**Kick-off: school quadcopter**

Technical schools want one aircraft for two courses: aerial photography and programming autonomous flight. We will develop a modular quadcopter with a two-axis camera gimbal. It is sold as a kit, about 120 a year, and pupils build and repair it.

Targets:

- **Mass:** at most 1.8 kg at take-off, with camera and battery.
- **Width:** at most 560 mm over the turning propellers, to pass the practice cage's hatch.
- **Flight:** 0.4 h of hover on one charge with the camera. The schools' chargers take lithium packs of up to four cells, with XT60 and JST XH plugs.
- **Camera:** the schools own it: 60 x 41 x 24 mm, a lens 8 mm longer, 67 g, its own cell. The gimbal must correct 25 degrees of roll each way and look from 25 degrees up to straight down. On a flat floor the camera must stay clear at every angle. The pilot sees its picture live.
- **Modules:** with the camera gear off, teaching modules of up to 0.6 kg go on and off by hand. They must hold at 3 g downward.
- **Thrust:** each rotor's attachment must carry 15 N upward.
- **Computer:** the course's single-board computer goes aboard: 65 x 30 mm, M2.5 holes on 58 x 23 mm.
- **Repair:** a bent arm is changed with hand tools and no soldering; the battery without tools.
- **Safety:** the rotors must not start without a deliberate act at the aircraft. Its state must be seen and heard.
- **Environment:** dry weather, 0 to 40 °C, sun.
- **Cost:** 700 dollars for all parts of a kit, with tooling spread over the first year's kits.

Processes and suppliers are open.

# The design

Axes: z up from the floor, nose toward -y, the aircraft's left toward +x.

**What the aircraft must lift and survive**

1. I design for 1.6 kg with the camera. A 0.6 kg module makes 2.2 kg at most, or 21.6 N. The structural cases are 15 N up at each motor and 0.6 x 9.81 x 3 = 18 N down under the nose.

**Fitting four rotors through a 560 mm hatch**

2. The arms form an X, with motors 185 mm from the centre and 239 mm propellers. The width is 2 x (185 x cos 45° + 119.5) = 501 mm. A plus layout with the same parts measures 2 x (185 + 119.5) = 609 mm when it flies nose first, which fails, and puts a rotor over the camera. Neighbouring discs stay 23 mm apart.

3. Bought 2212 motors of 920 rpm/V drive the propellers directly. Hover takes an estimated 180 W, or 45 W each. At about 6,000 rpm (628 rad/s) that is at most 0.07 N m, against 0.10 rated. The propellers screw on against their rotation, so drag tightens them; two motors have left-hand studs.

4. The pack has four cells, 14.8 V and 5 Ah: 74 Wh. Using all the spare mass, a pack of about 7.2 Ah would reach 0.4 h with a fifth in reserve. It would need a larger box and take thrust margin from the modules, so the model keeps 5 Ah for now; the missed hover time stays open until the buyer has chosen.

**Arms that pupils can change**

5. Each arm is a 16 x 1 mm tube of aluminium 6061-T6. At the body's mouth, 15 N x 132 mm = 1,980 N mm on 166 mm³ gives 12 MPa. Ignoring the socket's help, the inner pin hole sees 2,160 / 110 = 20 MPa. A solid PETG rod of the same diameter would bend about 14 times as far and leave no room for wires.

6. A slit socket, drawn shut by an M3 screw, removes the tube's play in the frame. A 4 mm sleeve nut through tube and socket sets the motor upright. The outer mount is bonded and pinned, so an arm is exchanged complete with its motor.

7. The speed controller sits under its motor, so three short phase leads stay outside and only two supply wires and a signal run through the tube. They end in one plug, whose 12.5 mm diagonal passes the frame's 13 mm wire bore. A gap pad and an aluminium plate carry the controller's heat into the rotor's wash.

**A body in three storeys**

8. The battery box is below, the arm frame in the middle and a dome on top. A pack on top would take the satellite receiver's open sky. The pack slides in sideways through a 46 mm tunnel. Two straps at 30 N press it on rubber pads with 2 x 2 x 30 = 120 N.

9. The body parts are printed in PETG. One mould at 6,000 dollars would add 50 dollars to each of 120 kits, and there are nine printed kinds. PETG also stands a sunlit case better than PLA.

10. Print direction follows the load. The frame is solid and printed on its floor, so arm bending runs along the layers. The mount is printed on its motor seat. Tube sockets and pin holes are reamed, because fit sets the motors' angle. The box's bolts pass 3.5 mm holes, which leave 0.50 mm of room for an estimated 0.42 mm of scatter; the usual 3.4 mm would leave 0.40.

**One nose for camera or module**

11. The dome's nose takes the gimbal on four M3 bolts. Under it, a rail with two hooks takes a module's 40 mm shoe between a stop and a sprung latch. Each 1.6 mm hook carries 9 N about 2 mm off its wall's middle, and its 45-degree lip is also pushed outward by up to 9 N, 3.6 mm below the plate: 18 + 32 = 50 N mm. The module's centre lies 12 mm ahead of the shoe's middle, so only the front 25 mm bears and the stress peaks at 2 x 50 / (25 x 1.6² / 6) = 9.4 MPa.

**Keeping the camera level**

12. Two direct-drive motors turn roll and pitch, without gears or their play. The roll axis lies 6 mm right of centre: the camera's 67 g x 24 mm on one side largely balances the pitch motor, arm and upright on the other. About pitch, the 12 g tray hangs 22 mm low: 0.012 x 9.81 x 22 = 2.6 mN m, against 27 rated.

13. Four rubber balls isolate the gimbal. Its circuit board is also the lower damper plate, which saves a part. The upper plate is laser cut. The hanger, arms, upright and tray are milled from aluminium: they need true motor faces and small threads, and 120 sets pay for no die.

14. Stop pins limit roll to 30 degrees each way, and pitch to 30 up and 95 down. A little more roll would drive the camera and pitch motor into the dampers.

**Power, signals and a safe start**

15. An XT60 pair is the only isolator. The power board feeds four 15 A arms and makes fused 5 V and 12 V. Arms and pack have no fuse, since one would stop a rotor in flight. But a short in pupils' wiring could start a fire, so the main lead feeds the power board through one 80 A fuse, right behind its plus pad. It carries the arms' 4 x 15 = 60 A with the converters' 3 A or so on top, for which a 60 A fuse would be too small. The XT60 pair is itself rated at 60 A, so the firmware must cap the total there before release. A dead short draws an estimated 14.8 V / 0.03 ohm = 490 A, six times the fuse's rating.

16. A button on the back must be held for a second before arming. A two-colour lamp and a buzzer beside it give the state, well below the blades.

17. The gimbal's harness loops round a damper, so that it passes on little shaking. Leads to the pitch link cross on its axis and only twist. Cables whose small JST SH plugs lie within reach of each other differ in their number of ways, except the two gimbal motors'.

**Bought parts:** motors, propellers, pack, satellite and control receivers, video transmitter, downward camera, aerials, dampers, main fuse, plugs, fasteners.

**Building it**

- Melt brass inserts into frame and dome, and sleeves into the mounts.
- Build and wire four arms on the bench; push them into the frame, pin and clamp them.
- Screw on the battery box; stack the power board and flight controller.
- Fit computer, antenna socket, receiver and rail to the dome; plug in, snap on, screw down.
- Build the gimbal from the hanger outward and bolt it under the nose.
- Fit camera, battery and antenna; before the first plugging in, measure between the power socket's poles that nothing is shorted; try the motors and the safety button while there are no blades to cut anyone; unplug, then fit the propellers; plug in the battery last.

**Servicing it**

- Battery: open two straps and unplug.
- Arm: unplug battery, gimbal and antenna, unscrew and lift the dome, unplug its satellite and computer leads, pull the arm's plug, undo clamp and pin. The sleeve nut comes out through the box's floor. Before the next flight, try the motors with all propellers off: an arm meant for another corner may turn the wrong way.
- Gimbal: four bolts and one plug.

**Check against the brief**

- Mass: met, 1.6 kg; the parts add up to an estimated 1.47 kg before wires. To be weighed.
- Width: met, 501 mm.
- Hover: missed in normal use. 74 / 180 = 0.41 h empties the pack; with a fifth in reserve it is 0.33 h. Question to the buyer: does that do, or is 0.4 h worth a larger box, the last spare mass and some of the modules' thrust margin? The hover power must be measured before that choice: at 1.8 kg it is an estimated 180 x (1.8 / 1.6)^1.5 = 215 W, so 7.2 Ah gives 0.8 x 7.2 x 14.8 / 215 = 0.40 h with nothing over for the larger box's own weight.
- Charging: met, four cells with XT60 and JST XH plugs.
- Gimbal range: met, 30 degrees each way, 30 up, 95 down.
- Floor clearance: met, about 12 mm at full roll (59 - 54 sin 30° - 23 cos 30°).
- Live picture: provided; range to be tested.
- Modules: on and off by hand, met. At 3 g the nose sees about 6 MPa and the rail's hooks about 9; to be tested. A module moves the centre of mass 0.6 x 91 / 2.2 = 25 mm forward, so each front rotor carries 6.4 N of an estimated 9.9. That takes up to 0.07 x 6.4 / 3.9 = 0.11 N m, a little above the motors' rated 0.10, so their heat on long flights with a full module is to be tested. The 0.07 counts all the electrical power as shaft work; with the usual fifth lost in controller and motor it is 0.8 x 0.11 = 0.09 N m, just within the rating, but both power and loss are estimates, so the heat test stands.
- 15 N thrust: met in the tube: 20 MPa at the pin hole, up to 60 at its edge with a notch factor of 3, against a yield of about 240; the printed mount sees 3 to 4 MPa. The bond and the frame's printed sockets are to be tested.
- Computer: met, on its own four holes.
- Repair: met for arm and battery.
- Safe start: provided; the firmware is to be tested.
- 0 to 40 °C: missed. One chip on the speed controller is estimated at about 122 °C in 40 °C air, against a limit of 125. Three degrees are no margin against a controller failing in flight: this chip must give way to a type with a higher limit. Which type suits the controller's circuit, pads and firmware has to be worked out, and its heat then tested. The model that follows still lacks this chip's successor, and can't be released without it.
- Sun: not shown. How hot the body and the mounts under the motors get in full sun at 40 °C must be worked out against PETG's softening at about 70 °C.
- Cost: not costed. A priced parts list, tooling included, must be held against the 700 dollars before release. Printing without moulds, laser cutting, stock tube and the board used as damper plate serve it.

**Weak spots I accept or must still settle**

- The pack has no protection board; the flight controller watches its voltage, but only as a whole, so one weak cell can run flat unseen. Still open: a cell alarm on the balance plug, which the model lacks.
- The main lead, about 110 mm from socket to board, lies before its fuse: only insulation, grommet and tie guard it. That isn't enough in a kit that pupils wire: it needs an abrasion-proof sleeve as well, and a wider grommet, since the two 4 mm leads already fill the 8 mm bore. Neither is drawn yet. A blown fuse must be unsoldered.
- The dome's catches are light; its four screws hold it.
- The box's bolts have room in their holes, but their sunk heads centre themselves: where the two prints scatter, a head bears on one side of its seat. Whether all four hold firmly is to be tested.

design.py (build123d, millimetres) builds the pieces and their assembly, and ends with product, the parts list, where each made piece names the folder of its shop programs. Its other words: bodies: what moves as one, the first standing still; joins: how the copies of a body hold; joints: a tree, each at 0 in the pose drawn; holds_by: the pair that keeps a setting, or hand, or load; stops: copies that meet at the end of a range; cables: drawn only; order: each copy with the way it comes from, and how far; show: about six seconds of the product at work; limbs: a latch, tab or flap that bends as part of its piece; yearly: how many are made in a year; spec: the ratings, loads, sizes and flows of such a product; drives: what moves each axis; tools: tool points with their payload; balances: it walks, flies, swims or balances. Part 1 of 4:

FILE: design.py
"""Modular teaching quadcopter with a two-axis camera gimbal. The nose points to -y, the aircraft's left is +x."""
import math

from build123d import *


UP, DOWN = (Align.CENTER, Align.CENTER, Align.MIN), (Align.CENTER, Align.CENTER, Align.MAX)
CUT, FLIP = Mode.SUBTRACT, Rot(180, 0, 0)
FIT, LEAD_IN = 0.2, 0.5  # play of a printed push fit; chamfer at its mouth
M2_CLOSE, M2_CLEAR, M25_CLEAR, M3_CLEAR, M3_HEAD_ROOM = 2.2, 2.4, 2.9, 3.4, 6.5
M2_SINK_D, M25_SINK_D, M3_SINK_D, M3_SINK_H = 4.5, 5.6, 6.72, 1.86  # ISO 10642
M3_WASHER = (7, 3.2, 0.5)  # ISO 7089
M3_INSERT, M25_INSERT = (4, 6), (3.5, 4)  # heat-set inserts: outside, length
INSERT_ROOM, BOSS_D, M25_BOSS_D = 1.5, 9, 7.5  # hole beyond an insert; the bosses round them
TAPE_T = 1
PRESS, BOND_PLAY = 0.02, 0.03  # a dowel's hole is reamed under size to press it in, or over size for retaining compound
PCB_T = 1.6
PLUG_GRIP = 0.04

# Body: a regular octagon in three storeys
BODY_AF, BODY_CORNER, WALL = 100, 2, 2
BOX_Z, FRAME_Z, DOME_Z, TOP_Z = 59, 99, 123, 165
BOX_H, FRAME_H, DOME_H = FRAME_Z - BOX_Z, DOME_Z - FRAME_Z, TOP_Z - DOME_Z
SHOULDER_R, DOME_CREASE = 28, 14
NOSE_W, NOSE_T, NOSE_TIP, NOSE_CORNER, NOSE_EDGE = 52, 12, -113, 17, 3
NOSE_RIDGE, NOSE_DIP, NOSE_BLEND = -105, 1.2, 10  # a saddle behind the tip; the cove between nose and dome
NOSE_RAMP = [  # y, height, and the shoulders' width and drop: the nose's back climbs in a hollow curve and runs out in the dome
    (-93, NOSE_T - NOSE_DIP, NOSE_EDGE, NOSE_EDGE), (-86, 10.9, 3, 3), (-79, 11.3, 3, 3), (-73, 12.1, 3, 3), (-67, 13.6, 3.6, 3.8), (-61, 16.5, 5, 5.5), (-55, 21.3, 7.5, 9),
    (-49, 27.5, 11, 14), (-43, 32.8, 15, 20), (-37, 36.5, 20, 26)]
NOSE_SCREWS = [(x, y) for y in (-105, -75) for x in (-14.5, 14.5)]
NOSE_SEAT, NOSE_ROOM_H, NOSE_ROOM_BACK = 5, 9, -56
EYES = [(x, -49) for x in (-13, 13)]
BOX_SCREWS, BOX_SEAT, BOX_POST_D, BOX_WELL_D, BOX_HOLE_D = [(x, y) for y in (-41, 41) for x in (-22, 22)], 4, 10, 7, 3.5  # from below; the holes leave room for the scatter of two prints
REAR_SCREWS = BOX_SCREWS[2:]  # the dome's, in the same two bosses
USB_X, USB_WINDOW, CARD_X, CARD_WINDOW, PORT_Z = -10, (13, 9), 8, (16, 15), 142.5  # in the dome's back: for the service plug, and for a fingertip on the log card
DOME_VENT, DOME_VENT_Z, DOME_VENT_PITCH, DOME_VENTS = (2, 8), 132, 4.5, 4  # in both rear corners
CATCH_X, CATCH_W, CATCH_GAP, CATCH_BARB, CATCH_Z, CATCH_WINDOW_H = 11, 8, 0.5, 0.8, 126, 4  # two tongues keep the unscrewed dome from tipping forward
DOME_SEAT, REAR_WELL_LIP = 4, 20  # the rear screws' wells open outward above this, and leave no feather edge
RAIL_PLATE_T, RAIL_SPAN, RAIL_H, RAIL_T, RAIL_LIP = 2, 20, 6, 1.6, 4
RAIL_SCREWS, RAIL_STOP_T, SHOE_L = [(x, y) for y in (-90, -63) for x in (-14.5, 14.5)], 3, 40  # a module's dovetail shoe lies between the stop and the latch
LATCH_W, LATCH_L, LATCH_T, LATCH_PLAY, LATCH_BARB, LATCH_RAMP = 14, 25, 2.2, 0.6, 2, 6
LATCH_Y = NOSE_ROOM_BACK - FIT - RAIL_STOP_T - SHOE_L - FIT
LATCH_ROOT, LATCH_SCREWS, M25_NUT = LATCH_Y + LATCH_L, [(0, -71), (0, -64)], (5, 2)  # ISO 4032
LATCH_BARB_W, KEY_Y, KEY_W, KEY_FROM, KEY_TO, KEY_H = 6, -97, 4.4, 12.5, 20.5, 5.5  # its release key hangs beside the left hook, clear of the shoe's way
LOCATOR_W, LOCATOR_H = 14, 3  # tabs that centre the dome
PEGS, PEG_D, PEG_POST_D = [(-17, -45), (17, 45)], 4, 7
HARNESS_Z, GROMMET_HOLE, GROMMET_BORE, GROMMET_D, GROMMET_LIP = 110, 12, 8, 16, 2
LEAD_NOTCH_X, LEAD_NOTCH = 9, (22, 20)  # battery lead through the box's front
LEAD_HOLE_AT, TIE_BAND = (2, -36), (2.5, 1)  # and through a grommet in the frame's floor, with a tie behind it
RIBBON_HATCH_AT, RIBBON_HATCH = (0, 36), (16, 6)
VENT_X, VENT = 29, (3, 16)
AERIAL_HOLE_AT, AERIAL_HOLE_D = (-10, -39), 4  # for the front control aerial's lead
PIGTAIL_Z, PIGTAIL_HOLE_D = 129, 7  # the antenna's plug passes through the dome's back

# Safety switch, status lamp and buzzer face the pilot from the box's back, well below the blades
PANEL_Z, PANEL_SIZE, PANEL_T = 77, (36, 14), 4
SWITCH_X, SWITCH_THREAD, SWITCH_BODY, SWITCH_BUTTON, SWITCH_NUT, SWITCH_TAG = -11.5, (7, 0.75, 7), (9.5, 10), (4, 5), (10, 1.8), (4.8, 5)  # M7 x 0.75; tags: pitch, length
LAMP_X, LAMP_D, LAMP_L, LAMP_FLANGE, LAMP_LEGS = -2.5, 5, 7.6, (5.8, 1), (1.9, 4)
BUZZER_X, BUZZER_D, BUZZER_L, BUZZER_PINS, SOUND_HOLE_D = 7, 9, 5.5, (4, 3), 3

# Arms
ARM_ANGLES = (225, 315, 45, 135)  # front right, front left, rear left, rear right
MOTOR_R, ARM_Z, SEAT_Z = 185, 109, 119
TUBE_D, TUBE_WALL, TUBE_FROM, TUBE_TO = 16, 1, 28, 160
WIRE_BORE, BUSH_BORE, BUSH_L, BUSH_T, BUSH_WEB, BUSH_WEB_L = 13, 12, 18, 1, 6.2, 10  # a bush covers each sawn edge and leads the wires round the pin
TUBE_SEAT_D, TUBE_SEAT_DRILL = 16.1, 15.75  # reamed
END_RELIEF, BUSH_KEY = 0.5, 3  # between bush and shoulder, so that only the cross pin places the tube; a key in the tube's notch clocks the bush
# Each socket of the frame is slit on one side and drawn shut on its tube by a screw, at 0.15 N m
CLAMP_R, CLAMP_SIDE, CLAMP_EAR_D, CLAMP_Z, CLAMP_SLIT, CLAMP_CUT, CLAMP_HINGE = 40, 12, 8, 115, 1.5, 1, 6
BOND_D, BOND_L, BOND_R = 16.4, 6, (140, 154)  # each mount is bonded on its tube; two grooves hold the epoxy
SOCKET_W, SOCKET_FROM, COLLAR_D, COLLAR_L = 21, 25, 20, 3
RIB_T, RIB_H = 2.5, 14  # ribs between opposite sockets
PIN_INSET, NUT_AF, NUT_H = 13, 5.5, 2.4
TUBE_BOLT_R, MOUNT_BOLT_R = TUBE_FROM + PIN_INSET, TUBE_TO - PIN_INSET
# Each tube nut is a sleeve nut that fills reamed holes in tube and socket as a cross pin: it sets the motor upright, and backs up clamp and bond.
PIN_HOLE, PIN_DRILL, PIN_PLAY, PIN_L, PIN_THREAD, PIN_HEAD = 4, 3.8, 0.03, 20, 10, 6.5
PIN_NIP = 0.1  # the bolt draws the socket down by this much and then seats on the nut, so its preload stays in steel
PIN_Z, PIN_KEY_HOLE = SEAT_Z - PIN_NIP - PIN_L, 7.5  # the inner nuts come out through the box's floor
PAD_D, PAD_T, FLANGE_W, FLANGE_T = 33, 6, 26, 3
SLEEVE_D, SLEEVE_FROM, SLEEVE_TO, PAD_BLEND, MOUNT_EDGE = 20, 133, 163, 6, 0.5
GUARD_W, GUARD_TO, LEAD_SLOT_X, LEAD_SLOT = 17, 20, 16.3, (3.6, 11)
TIE_X, TIE_DROP, TIE_SLOT, LUG_W, LUG_H, LUG_T = -5, 4, (3.8, 1.6), 10, 3.5, 3
LEG_R, LEG_W, LEG_SOCKET_Z, LEG_SOCKET_W, LEG_GUSSET_W, LEG_TOP = 157, 6, 84, 10, (12.5, 17), 99
FOOT_W, FOOT_H, FOOT_SOLE, FOOT_BEVEL = 9, 17, 3, 1.8
MOTOR_HOLES = [(-9.5, 0), (9.5, 0), (0, -8), (0, 8)]  # the usual 19 x 16 cross of small outrunners
MOTOR_SCREW_GRIP, MOTOR_RELIEF = 2.5, (8, 1)
LIMITER_D, LIMITER_BORE, LIMITER_HEAD = 5, 3.2, (6, 0.5)  # each motor screw bears on the motor through a brass sleeve, so its preload stays in metal
MOTOR_VENT_R, MOTOR_VENT, PAD_VENT = 9.5, (7, 4), (5.5, 4)  # cooling slots in the motor's base, and under them in the mount

# 2212 outrunner
MOTOR_D, MOTOR_H, MOTOR_BASE_T, MOTOR_CAP_T, MOTOR_GAP = 28, 27, 3.5, 3.5, 0.5
SKIRT_H, SKIRT_T, SKIRT_FLOOR, SKIRT_SLOT_Z, SKIRT_SLOT_H, SKIRT_BRIDGES, SKIRT_BRIDGE_W = 6.7, 1, 2, (2.7, 4.7), 1, 8, 1.5  # the base's rim, with two rows of vents
OUTLET, OUTLET_AT, OUTLET_R, OUTLET_BEND, OUTLET_WALL = (6.8, 2.4), (13, -2), 4.2, 60, 0.3  # the leads' sleeve, which curls from the base into the mount's slot
STATOR_D, STATOR_H, STATOR_Z, TEETH, MAGNETS = 22, 12, 7.5, 12, 14
HUB_D, SHAFT_D, BEARING_D, BEARING_W, BEARING_Z = 11, 4, 9, 4, (1.2, 17)  # 684 bearings
CLIP_D, CLIP_GROOVE, CLIP_T = 7, 3.2, 0.6  # DIN 6799
STUD_D, STUD_L, PROP_COLLAR = 6, 11, (10, 1)  # M6

# 9.4 x 5 inch propeller
PROP_ANGLES = (14, -5, -22, 11)
PROP_HUB_D, PROP_SEAT_D, PROP_HUB_H, SPINNER_H, BLADE_Z = 15, 13, 10, 9, 7
BLADE = [  # radius, leading edge y and z, trailing edge y and z, thickness
    (4.5, 5, 0.6, -4.8, -3, 4.2), (12, 6, 1.3, -7, -3.3, 3.2), (22, 8.5, 1.8, -14, -6.8, 2.8), (34, 10, 1.6, -19.5, -9.4, 2.4),
    (46, 9.5, 1.6, -17, -7.2, 2.1), (62, 8.3, 1.6, -13.5, -4.8, 1.8), (82, 7, 1.8, -10, -2.7, 1.5), (102, 5.6, 2, -7, -1, 1.2),
    (115, 4.8, 2.1, -5, 0, 1), (119.5, 3.2, 1.9, -2.6, 0.7, 0.8)]

# Speed controller, in the mount's coordinates
ESC_L, ESC_W, ESC_X = 40, 21, 2
SHRINK_T, SHRINK_R, ESC_PARTS_H = 0.4, 1.8, 1.4
ESC_PAD, ESC_PAD_X = (9, 9, 1.7), 1.5  # hook and loop between the motor's screws: the controller lifts off to reach them
ESC_BRIDGE_X, FET = 11.5, (3.3, 3.3, 0.8)  # from the board's middle
GAP_PAD, GAP_PAD_X, GAP_PAD_SQUEEZE = (23, 17, 1), ESC_X + 3, 0.2  # pressed onto the lower transistors and the processor
SPREADER, SPREADER_X = (28, 17, 1), ESC_X + 0.5  # gives their heat to the rotor's wash through the sleeve
SHRINK_TOP = -PAD_T - ESC_PAD[2]
ESC_TOP = SHRINK_TOP - SHRINK_T - ESC_PARTS_H
ESC_UNDER = ESC_TOP - PCB_T
SPREADER_Z = ESC_UNDER - FET[2] - GAP_PAD[2] + GAP_PAD_SQUEEZE
SHRINK_UNDER = SPREADER_Z - SPREADER[2] - SHRINK_T
BULK_D, BULK_L, BULK_X, BULK_LEG_D, BULK_LEG_L, BULK_PITCH = 8, 11.5, ESC_X - 21.5, 0.6, 5, 3.5  # the capacitor points into the tube
BULK_Z = ESC_UNDER - BULK_LEG_D / 2
SUPPLY_LEAD_D, SIGNAL_LEAD_D, PHASE_LEAD_D = 2.2, 1.4, 1.8  # 18, 26 and 20 AWG, silicone
ESC_SUPPLY_X, ESC_SUPPLY_Y, ESC_PHASE_X, ESC_PHASE_PITCH = -17, 4.5, 17.5, 6.5  # solder pads, from the board's middle
# The sleeve runs over the supply joints into the tube's bush, and its glue lining holds the capacitor and the three leads. Amber sealant covers the phase joints.
SHRINK_TO, SHRINK_HUMP_X, SHRINK_HUMP, NECK_X, NECK_TO, NECK_W, NECK_TOP, NECK_R = ESC_X + 15, ESC_X - 12, 0.9, -21.5, -31.5, 11.6, -6.3, 3
SEAL_L, SEAL_BEAD = 6, (7, 5.6, 4.6)

# Battery: four cells lying crosswise
BATTERY_L, BATTERY_W, CELL_T, CELLS, BATTERY_X, BATTERY_CAP_L, BATTERY_BOOT_L = 135, 43, 8, 4, -2, 19, 6
BATTERY_Z, BATTERY_H = BOX_Z + WALL + TAPE_T, CELLS * CELL_T
BATTERY_LEADS, MAIN_LEAD_D = [(-14, 24), (-14, 5)], 4  # plus, minus: y and z in the pack; 12 AWG
BATTERY_PLAY, GUIDE_H, JAMB_L, GRIP_PAD, GRIP_PAD_X = 1.5, 8, 10, (30, 38), 25
BALANCE_X, BALANCE_RISE, BALANCE_PLUG, BALANCE_PITCH, BALANCE_LEAD_D = 56, 19, (14.8, 4.2, 7.8), 2.5, 1.3  # the balance plug lies behind the lead end; JST XH
STRAP_W, STRAP_T = 20, 1.2
# Two cinch straps, at 30 N each, press the pack on its pads with 120 N: it takes 20 g to shift it. They pass through the box's floor and close under it
STRAP_WAY, STRAP_TAIL, BUCKLE = (22, 2.2), 20, (25, 9, 2.6)
XT60_AT, XT60_TILT, XT60_W, XT60_T, XT60_PITCH = (75, -51, 57), 37, 16, 8, 7.2  # Amass XT60H
XT60_PLUG_L, XT60_SOCKET_L, XT60_SHEATH_L, XT60_ENTRY = 8, 16, 9, 7
XT60_SLEEVE_D, XT60_SLEEVE_L = 5.4, 8

# Board stack
STACK_PITCH, STACK_BOARD, STACK_CORNER, STACK_HOLE_D, STANDOFF_L, STANDOFF_STUD = 30.5, 56, 4, 3.2, 12, 6
STACK_R = STACK_PITCH / math.sqrt(2)
STACK_HOLES = [(STACK_R, 0), (0, STACK_R), (-STACK_R, 0), (0, -STACK_R)]
SOFT_HOLE, SOFT_D, SOFT_LIP = 4.3, 6.5, 1.5
POWER_Z = 125
CONTROL_Z = POWER_Z + PCB_T + STANDOFF_L + SOFT_LIP
MAIN_PADS = [(8, -22), (-8, -22)]  # plus, minus
MAIN_HOLE, BRANCH_HOLE = 3.2, 1.6  # for 12 and 18 AWG
MAIN_FUSE, MAIN_FUSE_AT = (8, 11, 4), (8, -12)  # on the board, right behind the plus pad
TONGUE_W, TONGUE_Y, TONGUE_CORNER = 33, 43, 1  # the flight controller reaches back to the dome's windows
ARM_SOCKET_AT = (15, 12.5)  # the middle pin of each arm's socket under the power board; Amass MR30
MR30_W, MR30_T, MR30_PITCH, MR30_BODY, MR30_NOSE, MR30_PLUG_L, MR30_PEG = 11.5, 5.2, 3.5, (4, 8), 6, 12, (5, 6.5)
MR30_PIN_HOLE, MR30_PEG_HOLE = 1.9, 1
RADIO_X, RADIO_SIZE = 39, (14, 26)
CONTROL_AERIAL, REAR_AERIAL_AT, FRONT_AERIAL_AT = (30, 6, 0.3), (-2, 92), (-8, 78)  # x and z on the box's walls, a fifth of a wave from the pack
VTX_SIZE, VTX_PITCH, VTX_Z, VTX_BOSS, VTX_SLOT = (36, 20), 30.5, 111, (7, 5), (13, 7)  # the video transmitter stands outside on the frame's back
VTX_FINS, VTX_FIN_PITCH, VTX_SINK_H = 8, 3.2, 13
MMCX_AT, MMCX_JACK, MMCX_PLUG, MMCX_PIN, MMCX_FERRULE = (15, -7.5), (3.5, 3.5, 4), (4, 4, 4), (2.4, 3), (2.4, 6)  # its antenna socket is on the outer face
MMCX_GRIP = 0.01  # the plug's split ring in its socket
VISION_SIZE, VISION_HOLES, VISION_Y, VISION_Z, VISION_T = (65, 30), (58, 23), 3, 156, 1.4  # Raspberry Pi Zero outline
HEADER_AT, HEADER, HEADER_PLUG, HEADER_PITCH = (19, 15.5), (15, 5, 6), (13, 9, 4), 2.54  # on the computer's pins 2 to 10: 5 V, 5 V, ground, TX, RX
DOWN_CAMERA_Y, DOWN_CAMERA_SIZE, DOWN_CAMERA_PITCH, DOWN_CAMERA_H, DOWN_LENS_D = 35, (25, 18), 20, 7, 8

# On the dome
GPS_SIZE, GPS_H, GPS_Y, GPS_LEAD_AT, GPS_LEAD_HOLE = (32, 30), 12, -7, (-6, -16), 9
GPS_RIBS, GPS_RIB_PITCH, GPS_RIB_ANGLE, GPS_GROOVE, GPS_RIM = 8, 4.5, 30, (2, 0.3), 1.2
ANTENNA_AT, ANTENNA_LEAN, ANTENNA_SWIVEL, ANTENNA_FOLD = (0, 42.5, 157), 27, 12, 39
SMA_D, SMA_HOLE, SMA_PITCH, SMA_AF, SMA_NUT_T, SMA_L, SMA_SEAT_D, SMA_WALL = 6.35, 6.5, 0.706, 8, 2, 11, 12, 3  # 1/4-36
STEM_D, STEM_FROM, KNUCKLE, WHIP_L, WHIP_TIP_D = 10, 3.5, 26, 91, 8
COUPLING_TO, COUPLING_FLUTES, COUPLING_FLUTE = 12, 10, (1.6, 0.4)
ANTENNA_STOP, REST_D, REST_H, REST_LUG, REST_PLAY = 70, 12.5, 11, (5, 8.5), 0.1  # a collar ends the fold 10 above the blades

# Gimbal
SPACER_L, UPPER_PLATE_T, DAMPER_GAP, GIMBAL_PCB_T = 8, 2, 11, 2
UPPER_PLATE_Z = DOME_Z - SPACER_L - UPPER_PLATE_T
GIMBAL_PCB_Z = UPPER_PLATE_Z - DAMPER_GAP - GIMBAL_PCB_T
DAMPER_Y, DAMPER_PITCH = -91, (44, 48)
DAMPER_D, DAMPER_NECK, DAMPER_LIP_D, DAMPER_LIP_T, DAMPER_BORE, DAMPER_EAR = 15, 8, 12, 1.5, 5, 13
PLATE_W, PLATE_L, PLATE_WAIST = 40, 58, 26
AXIS_Z, ROLL_X, PITCH_Y = 59, -6, -109
ROLL_RANGE, PITCH_RANGE = [-30, 30], [-30, 95]  # a little beyond this roll, the camera and the pitch motor would meet the dampers; pitch: 30 up to past straight down
ROLL_PIN, ROLL_PIN_R, PITCH_PIN, PITCH_PIN_R = (3, 20), 18.5, (2, 12), 19  # each axis has a stop pin between its arm and a lug
STOP_LUG_W, STOP_LUG_R = 4, 20.5
GIMBAL_TIE_X, BUNDLE_D = 15, 4  # holds the leads on the roll arm
GM_D, GM_BELL_D, GM_L, GM_BASE_T, GM_BELL_PCD = 26.8, 26.4, 13, 3.5, 12  # 2206 gimbal motor
GM_STACK, GM_SHAFT_D, GM_BEARING_D, GM_BEARING_W, GM_PILOT_D = 4.5, 3, 7, 3, 4.95  # 683 bearings
GM_BELL_HOLES = [(x * GM_BELL_PCD / 2, y * GM_BELL_PCD / 2) for x, y in ((1, 0), (0, 1), (-1, 0), (0, -1))]
PILOT_BORE, PILOT_LEAD = 5, 0.3  # takes the spigot of a gimbal motor's bell
ROLL_FACE_Y, ROLL_ARM_T, HUB_R = -74, 4, 13
BAR_HALF, WINDOW_HALF, POST_HALF, POST_W = 10, 5.5, 12.5, 7
HANGER_T, HANGER_W, HANGER_FOOT, HANGER_FOOT_T, HANGER_SCREW_X, HANGER_SCREW_Y = 3, 24, 14, 4, 8, -67
HANGER_WINDOW_AT, HANGER_WINDOW_D = (4, 27), 10
HANGER_Y = ROLL_FACE_Y + GM_L
PITCH_FACE_X, PITCH_ARM_X, PITCH_ARM_T, CUP_D, CUP_RING_D, CUP_BORE, CUP_FLOOR = 25.5, 29.5, 4, 29, 30, 27, 2.5
CUP_H = PITCH_FACE_X + GM_L + CUP_FLOOR - PITCH_ARM_X
NECK_HALF, GROOVE, GROOVE_PLAY, GROOVE_RIM, ARM_SCREW_PITCH = 7, 1, 0.1, 2, 16
PITCH_LEAD_AT, PITCH_LEAD_D = (7, 7), 4
UPRIGHT_T, UPRIGHT_WINDOW, UPRIGHT_WINDOW_Z = 3, (15, 7), -14
TRAY_FROM, TRAY_W, TRAY_T, TRAY_Z, TRAY_SLOT, TRAY_SLOT_X, TRAY_SCREW_PITCH = -41, 24, 4, 39, (46, 10), -11, 14
TRAY_TO = PITCH_FACE_X - UPRIGHT_T + GROOVE
END_TAP, END_DRILL = 6, 7.5  # threads in the ends of the roll arm and the tray
MILL_R = 2  # inside corners
IMU_X, IMU_SIZE = 14, (14, 16)
CAMERA_L, CAMERA_H, CAMERA_X = 60, 41, -30
LENS_X, LENS_Z, LENS_D, LENS_L, GLASS_D = -15, 65.5, 23, 8, 15
LENS_PLATE, LENS_PLATE_T, LENS_PLATE_CORNER, STRAP_SLOT_Z, STRAP_SLOT = (30, 39), 2, 3, 15.3, (21, 2.5)
USB_AT, USB_PLUG, USB_TONGUE = (4, 68), (12, 6, 11), (5, 2, 7)  # y from the pitch axis, z; micro USB

# Within a lead's reach, only the two gimbal motors have the same plug, so none fits a socket of another voltage.
# JST SH sockets: board, ways, x, y, the way the mouth faces (0 is -y), underneath
SH_PITCH, SH_DEPTH, SH_H, SH_MOUTH, SH_GRIP = 1, 4.25, 2.9, 2.6, 2
SH_EDGE = STACK_BOARD / 2 - 3.5
SOCKETS = {
    "power link": ("power", 10, -SH_EDGE, 14, -90, False), "gimbal feed": ("power", 8, -18.5, -SH_EDGE, 0, False),
    "video feed": ("power", 7, SH_EDGE, 14, 90, False),
    "control link": ("control", 10, -SH_EDGE, 14, -90, False), "satellite": ("control", 6, -14, -SH_EDGE, 0, False),
    "receiver": ("control", 4, -SH_EDGE, -14, -90, False), "vision": ("control", 5, SH_EDGE, -14, 90, False), "panel": ("control", 9, SH_EDGE, 14, 90, False),
    "gimbal supply": ("gimbal", 8, 16.5, -4.5, 90, False), "roll": ("gimbal", 3, -16.5, 8, -90, True),
    "video": ("gimbal", 2, -5, -1, 180, True), "sensor": ("gimbal", 4, 3.5, -1, 180, True), "pitch": ("gimbal", 3, 12, -1, 180, True)}
SH_WAYS = sorted({socket[1] for socket in SOCKETS.values()})
BOARDS = {"power": (Pos(0, 0, POWER_Z), PCB_T), "control": (Pos(0, 0, CONTROL_Z), PCB_T), "gimbal": (Pos(0, DAMPER_Y, GIMBAL_PCB_Z), GIMBAL_PCB_T)}


# ---------------------------------------------------------------- body

def turned(x, y, angle):
    a = math.radians(angle)
    return x * math.cos(a) - y * math.sin(a), x * math.sin(a) + y * math.cos(a)


def octagon(across, corner):
    with BuildSketch() as shape:
        RegularPolygon(across / 2, 8, major_radius=False, rotation=22.5)
        fillet(shape.vertices(), corner)
    return shape.sketch


def dome_solid(inset):
    """The dome's outside, or the room in it: upright walls that roll over into a flat crown."""
    radius, spring = SHOULDER_R - inset, DOME_H - SHOULDER_R
    rows = [(k * spring / 4 if k else -inset / 4, BODY_AF - 2 * inset, DOME_CREASE * (4 + k) / 8) for k in range(4)]
    angles = [math.radians(a) for a in range(0, 85, 14)]
    rows += [(spring + radius * math.sin(a) / math.sin(angles[-1]), BODY_AF - 2 * SHOULDER_R + 2 * radius * math.cos(a), DOME_CREASE) for a in angles]
    return Solid.make_loft([(Pos(0, 0, z) * octagon(across, crease - inset)).face().outer_wire() for z, across, crease in rows])


def nose_plan(inset, back):
    with BuildSketch() as plan:
        with Locations((0, (NOSE_TIP + inset + back) / 2)):
            Rectangle(NOSE_W - 2 * inset, back - NOSE_TIP - inset)
        fillet(plan.vertices().group_by(Axis.Y)[0], NOSE_CORNER - inset)
    return plan.sketch


def nose_section(y, height, shoulder, drop):
    half = NOSE_W / 2
    with BuildSketch(Plane.XZ.offset(-y)) as section:
        with BuildLine():
            Polyline((-half, height - drop), (-half, 0), (half, 0), (half, height - drop))
            for side in (1, -1):  # quarter ellipses
                Bezier((side * half, height - drop), (side * half, height), (side * (half - shoulder), height), weights=[1, math.sqrt(0.5), 1])
            Line((half - shoulder, height), (shoulder - half, height))
        make_face()
    return section.sketch.face().outer_wire()


def nose_solid():
    root = NOSE_RAMP[0][0]
    plan, ramp = nose_plan(0, root), Solid.make_loft([nose_section(*row) for row in NOSE_RAMP])
    with BuildPart() as nose:
        extrude(plan, NOSE_T)
        with BuildSketch(Plane.YZ):  # the saddle
            with BuildLine():
                Spline((NOSE_RIDGE, NOSE_T), (root, NOSE_T - NOSE_DIP), tangents=((1, 0), (1, 0)))
                Polyline((root, NOSE_T - NOSE_DIP), (root, 2 * NOSE_T), (NOSE_RIDGE, 2 * NOSE_T), (NOSE_RIDGE, NOSE_T))
            make_face()
        extrude(amount=NOSE_W, both=True, mode=CUT)
        rim = [e for e in nose.edges() if e.center().Z > NOSE_T - 2 * NOSE_DIP and e.center().Y < root - 1]
        fillet([e for e in rim if abs(e.center().X) > 1 or e.center().Y < NOSE_RIDGE - 1], NOSE_EDGE)
        add(ramp)
    return nose.part


ANTENNA = Pos(ANTENNA_AT) * Rot(-ANTENNA_LEAN, 0, 0)
VISION_SCREWS = [(x * VISION_HOLES[0] / 2, VISION_Y + y * VISION_HOLES[1] / 2) for x in (-1, 1) for y in (-1, 1)]


def make_dome():
    outside, room, nose, seat = dome_solid(0), dome_solid(WALL), nose_solid(), Pos(0, 0, -DOME_Z) * ANTENNA
    within = dome_solid(WALL / 2)
    with BuildPart() as posts:
        with Locations(*EYES, *REAR_SCREWS):
            Cylinder(BOSS_D / 2, DOME_H, align=UP)
        with Locations(*[(x, y, VISION_Z - DOME_Z) for x, y in VISION_SCREWS]):
            Cylinder(M25_BOSS_D / 2, DOME_H, align=UP)
        add(within, mode=Mode.INTERSECT)
    recess, hollow = nose_plan(WALL, NOSE_ROOM_BACK), nose_plan(2 * WALL, NOSE_ROOM_BACK - WALL)
    with BuildPart() as nose_room:
        extrude(hollow, NOSE_ROOM_H)
        with Locations(*NOSE_SCREWS):
            Cylinder(BOSS_D / 2 + 0.5, NOSE_ROOM_H, align=UP, mode=CUT)
        with Locations(*RAIL_SCREWS):
            Cylinder(M25_BOSS_D / 2, NOSE_ROOM_H, align=UP, mode=CUT)
        extrude(recess, RAIL_PLATE_T)
    with BuildPart() as dome:
        add(outside)
        add(nose)
        fillet([e for e in dome.edges(Select.NEW) if e.center().Z > 1], NOSE_BLEND)
        add(room, mode=CUT)
        add(posts.part)
        add(nose_room.part, mode=CUT)
        with Locations(seat):
            Cylinder(SMA_SEAT_D / 2 + 1, SMA_WALL, align=DOWN)
            Cylinder(SMA_SEAT_D / 2, SMA_L, align=UP, mode=CUT)
            Cylinder(SMA_HOLE / 2, SMA_L, mode=CUT)
            with Locations((0, 0, -SMA_WALL)):
                Cylinder(SMA_SEAT_D / 2, SMA_WALL, align=DOWN, mode=CUT)
        for places, floor in ((EYES + REAR_SCREWS, DOME_SEAT), (NOSE_SCREWS, NOSE_SEAT)):
            with Locations(*[(x, y, floor) for x, y in places]):
                Cylinder(M3_HEAD_ROOM / 2, DOME_H, align=UP, mode=CUT)
                Cylinder(M3_CLEAR / 2, floor, align=DOWN, mode=CUT)
        with Locations(*[Pos(x, y, REAR_WELL_LIP) * Rot(0, 0, math.degrees(math.atan2(y, x))) for x, y in REAR_SCREWS]):
            Box(BOSS_D, M3_HEAD_ROOM - FIT, DOME_H, align=(Align.MIN, Align.CENTER, Align.MIN), mode=CUT)
        with Locations(*[(x, y, VISION_Z - DOME_Z) for x, y in VISION_SCREWS], *[(x, y, RAIL_PLATE_T) for x, y in RAIL_SCREWS]):
            Cylinder(M25_INSERT[0] / 2, M25_INSERT[1] + INSERT_ROOM, align=UP, mode=CUT)
        with BuildSketch(Plane.XZ.offset(-BODY_AF / 2 - WALL)):
            for x, window in ((USB_X, USB_WINDOW), (CARD_X, CARD_WINDOW)):
                with Locations((x, PORT_Z - DOME_Z)):
                    RectangleRounded(*window, 2)
            with Locations((-CATCH_X, CATCH_Z - DOME_Z), (CATCH_X, CATCH_Z - DOME_Z)):
                Rectangle(CATCH_W + 2 * CATCH_GAP, CATCH_WINDOW_H, align=(Align.CENTER, Align.MIN))
            with Locations((0, PIGTAIL_Z - DOME_Z)):
                Circle(PIGTAIL_HOLE_D / 2)
        extrude(amount=4 * WALL, mode=CUT)
        with BuildSketch(*[Plane.YZ.rotated((0, 0, angle)).offset(BODY_AF / 2) for angle in ARM_ANGLES[2:]]):
            with Locations((0, DOME_VENT_Z - DOME_Z)):
                with GridLocations(DOME_VENT_PITCH, 0, DOME_VENTS, 1):
                    SlotOverall(*DOME_VENT[::-1], rotation=90)
        extrude(amount=2 * WALL, both=True, mode=CUT)
        with Locations((*GPS_LEAD_AT, DOME_H)):  # under the satellite receiver
            Cylinder(GPS_LEAD_HOLE / 2, 3 * WALL, mode=CUT)
    return dome.part


def make_module_rail():
    """Closes the nose from below. In the gimbal's place, a module slides in from the front until the latch drops before its shoe."""
    front, back = NOSE_TIP + WALL + FIT, NOSE_ROOM_BACK - FIT
    plan = nose_plan(WALL + FIT, back)
    with BuildPart() as rail:
        extrude(plan, RAIL_PLATE_T)
        chamfer(rail.edges().group_by(Axis.Z)[-1], LEAD_IN)
        with BuildSketch(Plane.XZ.offset(-back)):
            outer, inner = RAIL_SPAN / 2, RAIL_SPAN / 2 - RAIL_T
            Polygon((inner, 0), (inner, 2 * RAIL_T - RAIL_H + 0.4), (outer - RAIL_LIP, RAIL_T - RAIL_H - 0.4), (outer - RAIL_LIP, -RAIL_H), (outer, -RAIL_H), (outer, 0), align=None)
            mirror(about=Plane.YZ)
        extrude(amount=back - front - LEAD_IN)
        with Locations((0, back)):  # the stop
            Box(RAIL_SPAN, RAIL_STOP_T, RAIL_H, align=(Align.CENTER, Align.MAX, Align.MAX))
        with BuildSketch():  # windows for the latch's barb and key
            with Locations(((LATCH_W - LATCH_BARB_W) / 2, LATCH_Y - LATCH_RAMP / 2)):
                Rectangle(LATCH_BARB_W + 2 * LATCH_PLAY, LATCH_RAMP + 2 * LATCH_PLAY)
            with Locations(((KEY_FROM + KEY_TO) / 2, KEY_Y)):
                Rectangle(KEY_TO - KEY_FROM + 2 * LATCH_PLAY, KEY_W + 2 * LATCH_PLAY)
        extrude(amount=RAIL_PLATE_T, mode=CUT)
        with Locations(*NOSE_SCREWS):
            Hole(M3_CLEAR / 2)
        with Locations(*[Pos(x, y) * FLIP for x, y in RAIL_SCREWS + LATCH_SCREWS]):
            CounterSinkHole(M25_CLEAR / 2, M25_SINK_D / 2, RAIL_PLATE_T, counter_sink_angle=90)
    return rail.part


def make_rail_latch():
    """A leaf on the rail's back, in the rail's coordinates. Its barb and its key hang through the rail; a fingertip pushes the key up by 4 to free the shoe."""
    with BuildPart() as latch:
        with BuildSketch(Plane.XY.offset(RAIL_PLATE_T)) as leaf:
            with Locations((0, LATCH_Y - LATCH_RAMP)):
                Rectangle(LATCH_W, LATCH_SCREWS[-1][1] + M25_SINK_D / 2 + 1 - LATCH_Y + LATCH_RAMP, align=(Align.CENTER, Align.MIN))
            with Locations((0, KEY_Y)):
                Rectangle(KEY_TO, KEY_W, align=(Align.MIN, Align.CENTER))
            fillet(leaf.vertices().sort_by_distance((LATCH_W / 2, KEY_Y, 0))[:2], 2)
            with Locations(*LATCH_SCREWS):
                Circle(M25_CLEAR / 2, mode=CUT)
        extrude(amount=LATCH_T)
        with Locations((KEY_TO, KEY_Y, RAIL_PLATE_T)):
            Box(KEY_TO - KEY_FROM, KEY_W, RAIL_PLATE_T + KEY_H, align=(Align.MAX, Align.CENTER, Align.MAX))
        fillet(latch.edges().group_by(Axis.Z)[0], 1)
        with BuildSketch(Plane.YZ.offset(LATCH_W / 2)):  # the barb, on the side that the key lifts most
            Polygon((LATCH_Y, RAIL_PLATE_T), (LATCH_Y - LATCH_RAMP, RAIL_PLATE_T), (LATCH_Y - LATCH_RAMP, 0), (LATCH_Y - 1, -LATCH_BARB), (LATCH_Y, -LATCH_BARB), align=None)
        extrude(amount=-LATCH_BARB_W)
    return latch.part


def socket_solid():
    """One tube socket of the frame along +x, with its collar outside and the dome's locating tab on top."""
    axis, top, face = ARM_Z - FRAME_Z, SEAT_Z - FRAME_Z, BODY_AF / 2
    with BuildPart() as socket:
        with BuildSketch(Plane.YZ.offset(SOCKET_FROM)) as section:
            Rectangle(SOCKET_W, top, align=(Align.CENTER, Align.MIN))
            fillet(section.vertices().group_by(Axis.Y)[-1], (SOCKET_W - BOSS_D) / 2)
        extrude(amount=face - WALL / 2 - SOCKET_FROM)
        with Locations(Pos(face - WALL / 2, 0, axis) * Rot(0, 90, 0)):
            Cone(COLLAR_D / 2 - 0.1, COLLAR_D / 2 - 0.6, COLLAR_L + WALL / 2, align=UP)
        with BuildSketch(Plane.XZ):
            out, tab = face - WALL - FIT, FRAME_H + LOCATOR_H
            Polygon((out - WALL, axis), (face - WALL / 2, axis), (face - WALL / 2, FRAME_H), (out, FRAME_H), (out, tab - 2 * LEAD_IN), (out - LEAD_IN, tab), (out - WALL, tab), align=None)
        extrude(amount=LOCATOR_W / 2, both=True)
    return socket.part


def tube_bore(beyond, shoulder, mouth):
    """What a socket takes out along x: the wires' way from beyond, and the tube's seat from its shoulder to a chamfered mouth."""
    way, seat = math.copysign(1, mouth - shoulder), TUBE_SEAT_D / 2
    with BuildPart() as bore:
        with BuildSketch():
            Polygon((beyond, 0), (beyond, WIRE_BORE / 2), (shoulder, WIRE_BORE / 2), (shoulder, seat), (mouth - way * LEAD_IN, seat), (mouth, seat + LEAD_IN), (mouth, 0), align=None)
        revolve(axis=Axis.X)
    return bore.part


def pin_seat():
    """What a tube nut takes out of a socket, from its head at z = 0 upward."""
    with BuildPart() as seat:
        Cylinder(PIN_HOLE / 2, PIN_L + PIN_NIP, align=UP)
        Cone(PIN_HEAD / 2, 0, PIN_HEAD / 2, align=UP)
    return seat.part


def clamp_ear(side):
    """The ear of a socket along +x, on its +y or -y side."""
    with BuildPart() as ear:
        with BuildSketch():
            with Locations((CLAMP_R, side * CLAMP_SIDE / 2)):
                SlotCenterToCenter(CLAMP_SIDE, CLAMP_EAR_D, rotation=90)
        extrude(amount=CLAMP_Z - FRAME_Z)
    return ear.part


def clamp_slits(side):
    """A slit through ear and socket, and two cuts across that free the socket's cap from its shoulder and from the frame's wall; then the screw's way."""
    inner, outer, reach = TUBE_FROM - BUSH_T - END_RELIEF, BODY_AF / 2 - 2 * WALL - FIT, CLAMP_SIDE + CLAMP_EAR_D / 2
    floor, top, toward = ARM_Z - FRAME_Z - CLAMP_SLIT / 2, CLAMP_Z - FRAME_Z, Align.MIN if side > 0 else Align.MAX
    with BuildPart() as slits:
        with Locations((inner, 0, floor)):
            Box(outer - inner, reach + FIT, CLAMP_SLIT, align=(Align.MIN, toward, Align.MIN))
        with Locations(*[(r, -side * CLAMP_HINGE, floor) for r in (inner, outer - CLAMP_CUT)]):
            Box(CLAMP_CUT, CLAMP_HINGE + SOCKET_W / 2 + FIT, SEAT_Z - ARM_Z + CLAMP_SLIT, align=(Align.MIN, toward, Align.MIN))
        with Locations((CLAMP_R, side * CLAMP_SIDE)):
            Cylinder(M3_CLEAR / 2, top, align=UP)
            Cylinder(M3_INSERT[0] / 2, M3_INSERT[1] + INSERT_ROOM, align=UP)
            with Locations((0, 0, top)):
                Cylinder(M3_WASHER[0] / 2 + FIT, SEAT_Z - CLAMP_Z, align=UP)
    return slits.part


def catch_solid():
    """A tongue that rises from the frame's floor; its barb lies on the sill of a window in the dome's back, and is ramped both ways."""
    wall, sill = BODY_AF / 2 - WALL, CATCH_Z - FRAME_Z
    face, crest, top = wall - CATCH_GAP, sill + CATCH_BARB, sill + CATCH_WINDOW_H + CATCH_GAP
    with BuildPart() as catch:
        with BuildSketch(Plane.YZ):
            Polygon((face - WALL, 0), (face, 0), (face, sill - CATCH_GAP), (wall + CATCH_BARB, crest), (wall + CATCH_BARB, crest + LEAD_IN), (face - LEAD_IN, top), (face - WALL, top), align=None)
        extrude(amount=CATCH_W / 2, both=True)
    return catch.part


VTX = Pos(0, BODY_AF / 2 + VTX_BOSS[1], VTX_Z) * Rot(-90, 0, 0)
VTX_SCREWS = [(x * VTX_PITCH / 2, 0) for x in (-1, 1)]
PANEL = Pos(0, BODY_AF / 2, PANEL_Z) * Rot(-90, 0, 0)  # z points out of the wall
ARM_SIDES = [tuple(math.copysign(1, v) for v in turned(1, 0, angle)) for angle in ARM_ANGLES]
CLAMP_SIDES = [-left * rear for left, rear in ARM_SIDES]  # each ear lies toward the aircraft's flank
CLAMPS = [turned(CLAMP_R, side * CLAMP_SIDE, angle) for side, angle in zip(CLAMP_SIDES, ARM_ANGLES)]


def make_centre_frame():
    outside, inside = octagon(BODY_AF, BODY_CORNER), octagon(BODY_AF - 2 * WALL, BODY_CORNER)
    socket, bore = socket_solid(), Pos(0, 0, ARM_Z - FRAME_Z) * tube_bore(SOCKET_FROM - WALL, TUBE_FROM - BUSH_T - END_RELIEF, BODY_AF / 2 + COLLAR_L)
    insert_d, insert_hole, pin, catch = M3_INSERT[0], M3_INSERT[1] + INSERT_ROOM, Pos(TUBE_BOLT_R, 0, PIN_Z - FRAME_Z) * pin_seat(), catch_solid()
    transmitter = [Pos(0, 0, -FRAME_Z) * VTX * Pos(x, y) for x, y in VTX_SCREWS]
    ears, slits = ([Rot(0, 0, angle) * shape(side) for side, angle in zip(CLAMP_SIDES, ARM_ANGLES)] for shape in (clamp_ear, clamp_slits))
    with BuildPart() as frame:
        extrude(outside, FRAME_H)
        chamfer(frame.edges().group_by(Axis.Z)[0] + frame.edges().group_by(Axis.Z)[-1], LEAD_IN)
        extrude(Pos(0, 0, WALL) * inside, FRAME_H, mode=CUT)
        with PolarLocations(0, 4, 45):
            add(socket)
            with Locations((0, (SOCKET_W - RIB_T) / 2)):
                Box(2 * SOCKET_FROM, RIB_T, RIB_H, align=UP)
        add(ears)
        with Locations(*STACK_HOLES):
            Cylinder(BOSS_D / 2 - 0.5, POWER_Z - FRAME_Z, align=UP)
        with Locations(*REAR_SCREWS):
            Cylinder(BOSS_D / 2, FRAME_H, align=UP)
        with Locations(*BOX_SCREWS[:2]):
            Cylinder(BOSS_D / 2, insert_hole + WALL, align=UP)
        with Locations(*[(x, y, FRAME_H - insert_hole) for x, y in EYES]):  # under the nose
            Cylinder(BOSS_D / 2, insert_hole, align=UP)
            Cone(WALL / 4, BOSS_D / 2, BOSS_D / 2, align=DOWN)
        with Locations((-CATCH_X, 0), (CATCH_X, 0)):
            add(catch)
        with Locations(*transmitter):
            Cylinder(VTX_BOSS[0] / 2, VTX_BOSS[1], align=DOWN)
            Cylinder(M25_INSERT[0] / 2, M25_INSERT[1] + INSERT_ROOM, align=DOWN, mode=CUT)
        with BuildSketch(Plane.XZ.offset(-BODY_AF / 2)):  # for the transmitter's leads
            with Locations((0, VTX_Z - FRAME_Z)):
                RectangleRounded(*VTX_SLOT, 2)
        extrude(amount=WALL, mode=CUT)
        with PolarLocations(0, 4, 45):
            add(bore, mode=CUT)
            add(pin, mode=CUT)
        add(slits, mode=CUT)
        with Locations(*BOX_SCREWS):
            Cylinder(insert_d / 2, insert_hole, align=UP, mode=CUT)
        with Locations(*[(x, y, POWER_Z - FRAME_Z) for x, y in STACK_HOLES], *[(x, y, FRAME_H) for x, y in EYES + REAR_SCREWS]):
            Cylinder(insert_d / 2, insert_hole, align=DOWN, mode=CUT)
        with Locations(Pos(0, -BODY_AF / 2, HARNESS_Z - FRAME_Z) * Rot(90, 0, 0)):
            Cylinder(GROMMET_HOLE / 2, 3 * WALL, mode=CUT)
        with BuildSketch():
            with Locations(LEAD_HOLE_AT):
                Circle(GROMMET_HOLE / 2)
            with Locations(AERIAL_HOLE_AT):
                Circle(AERIAL_HOLE_D / 2)
            with Locations(RIBBON_HATCH_AT):
                RectangleRounded(*RIBBON_HATCH, 2)
            with Locations((-VENT_X, 0), (VENT_X, 0)):
                RectangleRounded(*VENT, 1)
        extrude(amount=WALL, mode=CUT)
        with Locations(*PEGS):
            Cylinder(PEG_D / 2 + FIT, WALL + LEAD_IN, align=UP, mode=CUT)
    return frame.part

def make_battery_box():
    outside, inside = octagon(BODY_AF, BODY_CORNER), octagon(BODY_AF - 2 * WALL, BODY_CORNER)
    tunnel = BATTERY_W + 2 * BATTERY_PLAY
    with BuildPart() as box:
        extrude(outside, WALL)
        chamfer(box.edges().group_by(Axis.Z)[0], LEAD_IN)
        with BuildSketch(Plane.XY.offset(WALL)) as bays:  # one each side of the pack, with round jambs that lead it in
            add(outside)
            Rectangle(2 * BODY_AF, tunnel, mode=CUT)
            fillet(bays.vertices().filter_by(lambda v: abs(v.Y) < tunnel / 2 + FIT), WALL)
        extrude(amount=BOX_H - WALL)
        with BuildSketch(Plane.XY.offset(WALL)):
            add(inside)
            Rectangle(2 * BODY_AF, tunnel + 2 * WALL, mode=CUT)
        extrude(amount=BOX_H, mode=CUT)
        with Locations((0, 0, WALL + GUIDE_H)):  # between the jambs the guides are low
            Box(BODY_AF - 2 * JAMB_L - 2 * WALL, tunnel + 2 * WALL, BOX_H, align=UP, mode=CUT)
        with Locations((-GRIP_PAD_X, 0, WALL), (GRIP_PAD_X, 0, WALL)):  # and open where the straps come through the floor
            Box(STRAP_WAY[0], tunnel + 2 * WALL, BOX_H, align=UP, mode=CUT)
        with BuildSketch():
            with GridLocations(2 * GRIP_PAD_X, BATTERY_W + STRAP_WAY[1], 2, 2):
                RectangleRounded(*STRAP_WAY, LEAD_IN)
        extrude(amount=WALL, mode=CUT)
        with Locations((0, BODY_AF / 2, WALL)):  # the panel
            Box(PANEL_SIZE[0], PANEL_T, PANEL_Z - BOX_Z - WALL + PANEL_SIZE[1] / 2, align=(Align.CENTER, Align.MAX, Align.MIN))
        with Locations(*BOX_SCREWS):  # posts
            Cylinder(BOX_POST_D / 2, BOX_H, align=UP)
        with Locations(*PEGS):
            Cylinder(PEG_POST_D / 2, BOX_H, align=UP)
            Cylinder(PEG_D / 2, BOX_H + WALL, align=UP)
        chamfer(box.edges().group_by(Axis.Z)[-1], LEAD_IN)
        with Locations(*[(x, y, BOX_H - BOX_SEAT) for x, y in BOX_SCREWS]):  # wells that end in a countersink, which prints without support
            Cylinder(BOX_WELL_D / 2, BOX_H, align=DOWN, mode=CUT)
            Cone(M3_SINK_D / 2, 0, M3_SINK_D / 2, align=UP, mode=CUT)
            Cylinder(BOX_HOLE_D / 2, BOX_SEAT, align=UP, mode=CUT)
        with BuildSketch(Plane.XZ.offset(BODY_AF / 2)):
            with Locations((LEAD_NOTCH_X, BOX_H)):
                RectangleRounded(LEAD_NOTCH[0], 2 * LEAD_NOTCH[1], 5)
        extrude(amount=-2 * WALL, mode=CUT)
        with Locations(Pos(0, 0, -BOX_Z) * PANEL):
            for x, hole in ((SWITCH_X, SWITCH_THREAD[0] + FIT), (LAMP_X, LAMP_D + FIT), (BUZZER_X, SOUND_HOLE_D)):
                with Locations((x, 0)):
                    Cylinder(hole / 2, PANEL_T, align=DOWN, mode=CUT)
            with Locations((BUZZER_X, 0, -WALL)):
                Cylinder((BUZZER_D + FIT) / 2, PANEL_T - WALL, align=DOWN, mode=CUT)
        with PolarLocations(TUBE_BOLT_R, 4, 45):
            Cylinder(PIN_KEY_HOLE / 2, WALL, align=UP, mode=CUT)
        with Locations((0, DOWN_CAMERA_Y)):
            with GridLocations(DOWN_CAMERA_PITCH, 0, 2, 1):
                Cylinder(2.7, DOWN_CAMERA_H, align=UP)
                Cylinder(0.85, DOWN_CAMERA_H, align=UP, mode=CUT)  # pilot for a 2.2 tapping screw
            Cylinder(DOWN_LENS_D / 2 + 1, WALL, align=UP, mode=CUT)
    return box.part


# ---------------------------------------------------------------- arms

TUBE_HOLES = [r - TUBE_FROM for r in (TUBE_BOLT_R, MOUNT_BOLT_R)]
TUBE_L, LEG_L = TUBE_TO - TUBE_FROM, LEG_TOP - FOOT_SOLE


def make_arm_tube():
    with BuildPart() as tube:
        with BuildSketch(Plane.YZ):
            Circle(TUBE_D / 2)
            Circle(TUBE_D / 2 - TUBE_WALL, mode=CUT)
        extrude(amount=TUBE_L)
        with Locations(*[(x, 0) for x in TUBE_HOLES]):
            Hole(PIN_HOLE / 2)
        with BuildSketch():  # notches for the bushes' keys
            with Locations((0, 0), (TUBE_L, 0)):
                SlotOverall(2 * BUSH_KEY, BUSH_KEY)
        extrude(amount=TUBE_D, mode=CUT)
    return tube.part


def make_tube_bush():
    """The tube's end lies at z = 0, its bore above. The tube nut passes through a slot in the pointed web, and the wires on either side of it."""
    tip, half = BUSH_WEB_L / 2, BUSH_WEB / 2
    with BuildPart() as bush:
        Cylinder((TUBE_D - FIT) / 2, BUSH_T, align=DOWN)
        Cylinder((TUBE_D - FIT) / 2 - TUBE_WALL, BUSH_L, align=UP)
        chamfer(bush.edges().group_by(Axis.Z)[-1], 0.3)
        with Locations((0, TUBE_D / 2 - FIT - 0.1)):  # the key
            Box(BUSH_KEY - FIT, TUBE_WALL, BUSH_KEY / 2, align=(Align.CENTER, Align.MAX, Align.MIN))
        Hole(BUSH_BORE / 2)
        with BuildSketch(Plane.XZ):
            with Locations((0, PIN_INSET)):
                Polygon((0, -tip), (half, half - tip), (half, tip - half), (0, tip), (-half, tip - half), (-half, half - tip), align=None)
        extrude(amount=BUSH_BORE / 2, both=True)
        with BuildSketch(Plane.XZ):
            with Locations((0, PIN_INSET)):
                SlotCenterToCenter(2 * END_RELIEF, PIN_HOLE + 2 * FIT, rotation=90)
        extrude(amount=TUBE_D, both=True, mode=CUT)
    return bush.part


def heat_spreader_sketch():
    with BuildSketch() as plate:
        RectangleRounded(*SPREADER[:2], 1)
    return plate.sketch


def make_heat_spreader():
    outline = heat_spreader_sketch()
    with BuildPart() as plate:
        extrude(outline, SPREADER[2])
    return plate.part


def make_leg():
    with BuildPart() as leg:
        Box(LEG_W, LEG_W, LEG_L, align=UP)
    return leg.part


def leg_pocket(depth):
    """A square seat for the leg, from a chamfered mouth at z = 0 upward."""
    with BuildPart() as pocket:
        Box(LEG_W + FIT, LEG_W + FIT, depth, align=UP)
        with BuildSketch():
            Rectangle(LEG_W + FIT + LEAD_IN, LEG_W + FIT + LEAD_IN)
        extrude(amount=LEAD_IN, taper=30)
    return pocket.part


def make_foot():
    pocket = Pos(0, 0, FOOT_H) * Rot(180, 0, 0) * leg_pocket(FOOT_H - FOOT_SOLE)
    with BuildPart() as foot:
        Box(FOOT_W, FOOT_W, FOOT_H, align=UP)
        chamfer(foot.edges().group_by(Axis.Z)[0], FOOT_BEVEL)
        fillet(foot.edges().filter_by(Axis.Z), 0.8)
        add(pocket, mode=CUT)
    return foot.part


def make_motor_mount():
    """The origin is the middle of the motor's seat, +x points outward."""
    start, end, axis, leg, bolt = SLEEVE_FROM - MOTOR_R, SLEEVE_TO - MOTOR_R, ARM_Z - SEAT_Z, LEG_R - MOTOR_R, MOUNT_BOLT_R - MOTOR_R
    bore = Pos(0, 0, axis) * tube_bore(-PAD_D / 2, TUBE_TO + BUSH_T + END_RELIEF - MOTOR_R, start)
    pocket, pin = Pos(leg, 0, LEG_SOCKET_Z - SEAT_Z) * leg_pocket(LEG_TOP - LEG_SOCKET_Z), Pos(bolt, 0, PIN_Z - SEAT_Z) * pin_seat()
    with BuildPart() as mount:
        with BuildSketch() as pad:
            Circle(PAD_D / 2)
            Rectangle(-end, FLANGE_W, align=(Align.MAX, Align.CENTER))
            fillet(pad.vertices().filter_by(lambda v: end + 1 < v.X < -1), 8)
        extrude(amount=-PAD_T)
        with BuildSketch(Plane.YZ.offset(end - PAD_BLEND)):  # the pad runs out in the sleeve's cove
            Rectangle(SLEEVE_D + 2, FLANGE_T, align=(Align.CENTER, Align.MAX))
        with BuildSketch(Plane.YZ.offset(end)):
            Rectangle(FLANGE_W, PAD_T, align=(Align.CENTER, Align.MAX))
        loft()
        with BuildSketch() as guard:  # the leads' guard
            Rectangle(GUARD_TO, GUARD_W, align=(Align.MIN, Align.CENTER))
            fillet(guard.vertices().group_by(Axis.X)[-1], 3)
        extrude(amount=-FLANGE_T)
        with BuildSketch(Plane.YZ.offset(start)):  # sleeve, coved up to its flange
            with BuildLine():
                r, half = SLEEVE_D / 2, FLANGE_W / 2
                Polyline((-half, -FLANGE_T), (-half, 0), (half, 0), (half, -FLANGE_T))
                TangentArc((r, axis), (half, -FLANGE_T), tangent=(0, 1))
                TangentArc((-r, axis), (-half, -FLANGE_T), tangent=(0, 1))
                ThreePointArc((-r, axis), (0, axis - r), (r, axis))
            make_face()
        extrude(amount=end - start)
        chamfer(mount.faces().sort_by(Axis.Z)[-1].outer_wire().edges(), MOUNT_EDGE)
        mouth, root = LEG_SOCKET_Z - SEAT_Z, axis - r / 2
        for k, width in enumerate((LEG_SOCKET_W, *LEG_GUSSET_W)):  # the leg's socket flares into the sleeve
            with BuildSketch(Plane.XY.offset(mouth + k * (root - mouth) / 2)):
                with Locations((leg + 0.3 * k, 0)):
                    RectangleRounded(LEG_SOCKET_W + 0.6 * k, width, 1)
        loft()
        with Locations((0, -(PAD_D - LUG_T) / 2 + 1), (0, (PAD_D - LUG_T) / 2 - 1)):  # lugs that bridge the cable tie's groove
            with Locations(Pos(TIE_X, 0, -PAD_T) * Rot(-90, 0, 0)):
                Wedge(LUG_W, LUG_H, LUG_T, LUG_W / 4, 0, 3 * LUG_W / 4, LUG_T, align=(Align.CENTER, Align.MIN, Align.CENTER))
        add(bore, mode=CUT)
        with Locations(*[Pos(r - MOTOR_R, 0, axis) * Rot(0, 90, 0) for r in BOND_R]):
            Cylinder(BOND_D / 2, BOND_L, mode=CUT)
        add(pocket, mode=CUT)
        with Locations((TIE_X, 0, -TIE_DROP)):
            Box(TIE_SLOT[0], 2 * PAD_D, TIE_SLOT[1], mode=CUT)
            Box(TIE_SLOT[0], PAD_D - 2 * LUG_T - 3, PAD_T - TIE_DROP, align=DOWN, mode=CUT)
        Cylinder(MOTOR_RELIEF[0] / 2, MOTOR_RELIEF[1], align=DOWN, mode=CUT)
        with BuildSketch():
            with Locations(*MOTOR_HOLES):
                Circle(LIMITER_D / 2)
            with PolarLocations(MOTOR_VENT_R, 4, 45):
                SlotOverall(*PAD_VENT, rotation=90)
            with Locations((LEAD_SLOT_X, 0)):
                RectangleRounded(*LEAD_SLOT, 1)
        extrude(amount=-PAD_T, mode=CUT)
        with Locations(*[(x, y, -MOTOR_SCREW_GRIP) for x, y in MOTOR_HOLES]):
            Cylinder(M3_HEAD_ROOM / 2, PAD_T - MOTOR_SCREW_GRIP, align=DOWN, mode=CUT)
        add(pin, mode=CUT)
    return mount.part


# ---------------------------------------------------------------- gimbal

DAMPERS = [(x * DAMPER_PITCH[0] / 2, y * DAMPER_PITCH[1] / 2) for x in (-1, 1) for y in (-1, 1)]
ARM_REACH = PITCH_ARM_X + GROOVE - ROLL_X  # roll axis to the roll arm's end
ARM_BACK = ROLL_FACE_Y - ROLL_ARM_T / 2 - PITCH_Y  # pitch axis to the roll arm's middle
TRAY_DROP = AXIS_Z - TRAY_Z + TRAY_T / 2  # pitch axis to the tray's middle
HANGER_RISE = GIMBAL_PCB_Z - AXIS_Z
HANGER_TAP_Z = HANGER_Y + HANGER_T - HANGER_SCREW_Y
HANGER_SCREWS = [(x, HANGER_SCREW_Y - DAMPER_Y) for x in (-HANGER_SCREW_X, HANGER_SCREW_X)]
UPRIGHT_HOLES = GM_BELL_HOLES + [(x * TRAY_SCREW_PITCH / 2, -TRAY_DROP) for x in (-1, 1)]


def pin_gap(half, pin, radius):
    """The angle between an arm and a stop pin that touches its flank."""
    return math.degrees(math.asin((half + pin[0] / 2) / radius))


ROLL_PIN_ANGLE = pin_gap(BAR_HALF, ROLL_PIN, ROLL_PIN_R) - ROLL_RANGE[0]  # each from its arm
ROLL_LUG_ANGLE = ROLL_PIN_ANGLE + ROLL_RANGE[1] + pin_gap(STOP_LUG_W / 2, ROLL_PIN, ROLL_PIN_R)
PITCH_PIN_ANGLE = -pin_gap(NECK_HALF, PITCH_PIN, PITCH_PIN_R) - PITCH_RANGE[1]
PITCH_LUG_ANGLE = PITCH_PIN_ANGLE + PITCH_RANGE[0] - pin_gap(STOP_LUG_W / 2, PITCH_PIN, PITCH_PIN_R)
ROLL_PIN_AT, PITCH_PIN_AT = turned(ROLL_PIN_R, 0, ROLL_PIN_ANGLE), turned(PITCH_PIN_R, 0, 180 - PITCH_PIN_ANGLE)  # in the hanger, and in the upright, which faces its arm


def hub_sketch(radius, angle):
    """A round hub with its stop lug."""
    with BuildSketch() as hub:
        Circle(radius)
        with Locations(Rot(0, 0, angle)):
            Rectangle(STOP_LUG_R, STOP_LUG_W, align=(Align.MIN, Align.CENTER))
        tip = Vector(*turned(STOP_LUG_R, 0, angle))
        fillet(hub.vertices().sort_by_distance(tip)[2:4], 2 * MILL_R)
        fillet(hub.vertices().sort_by_distance(tip)[:2], 1)
    return hub.sketch
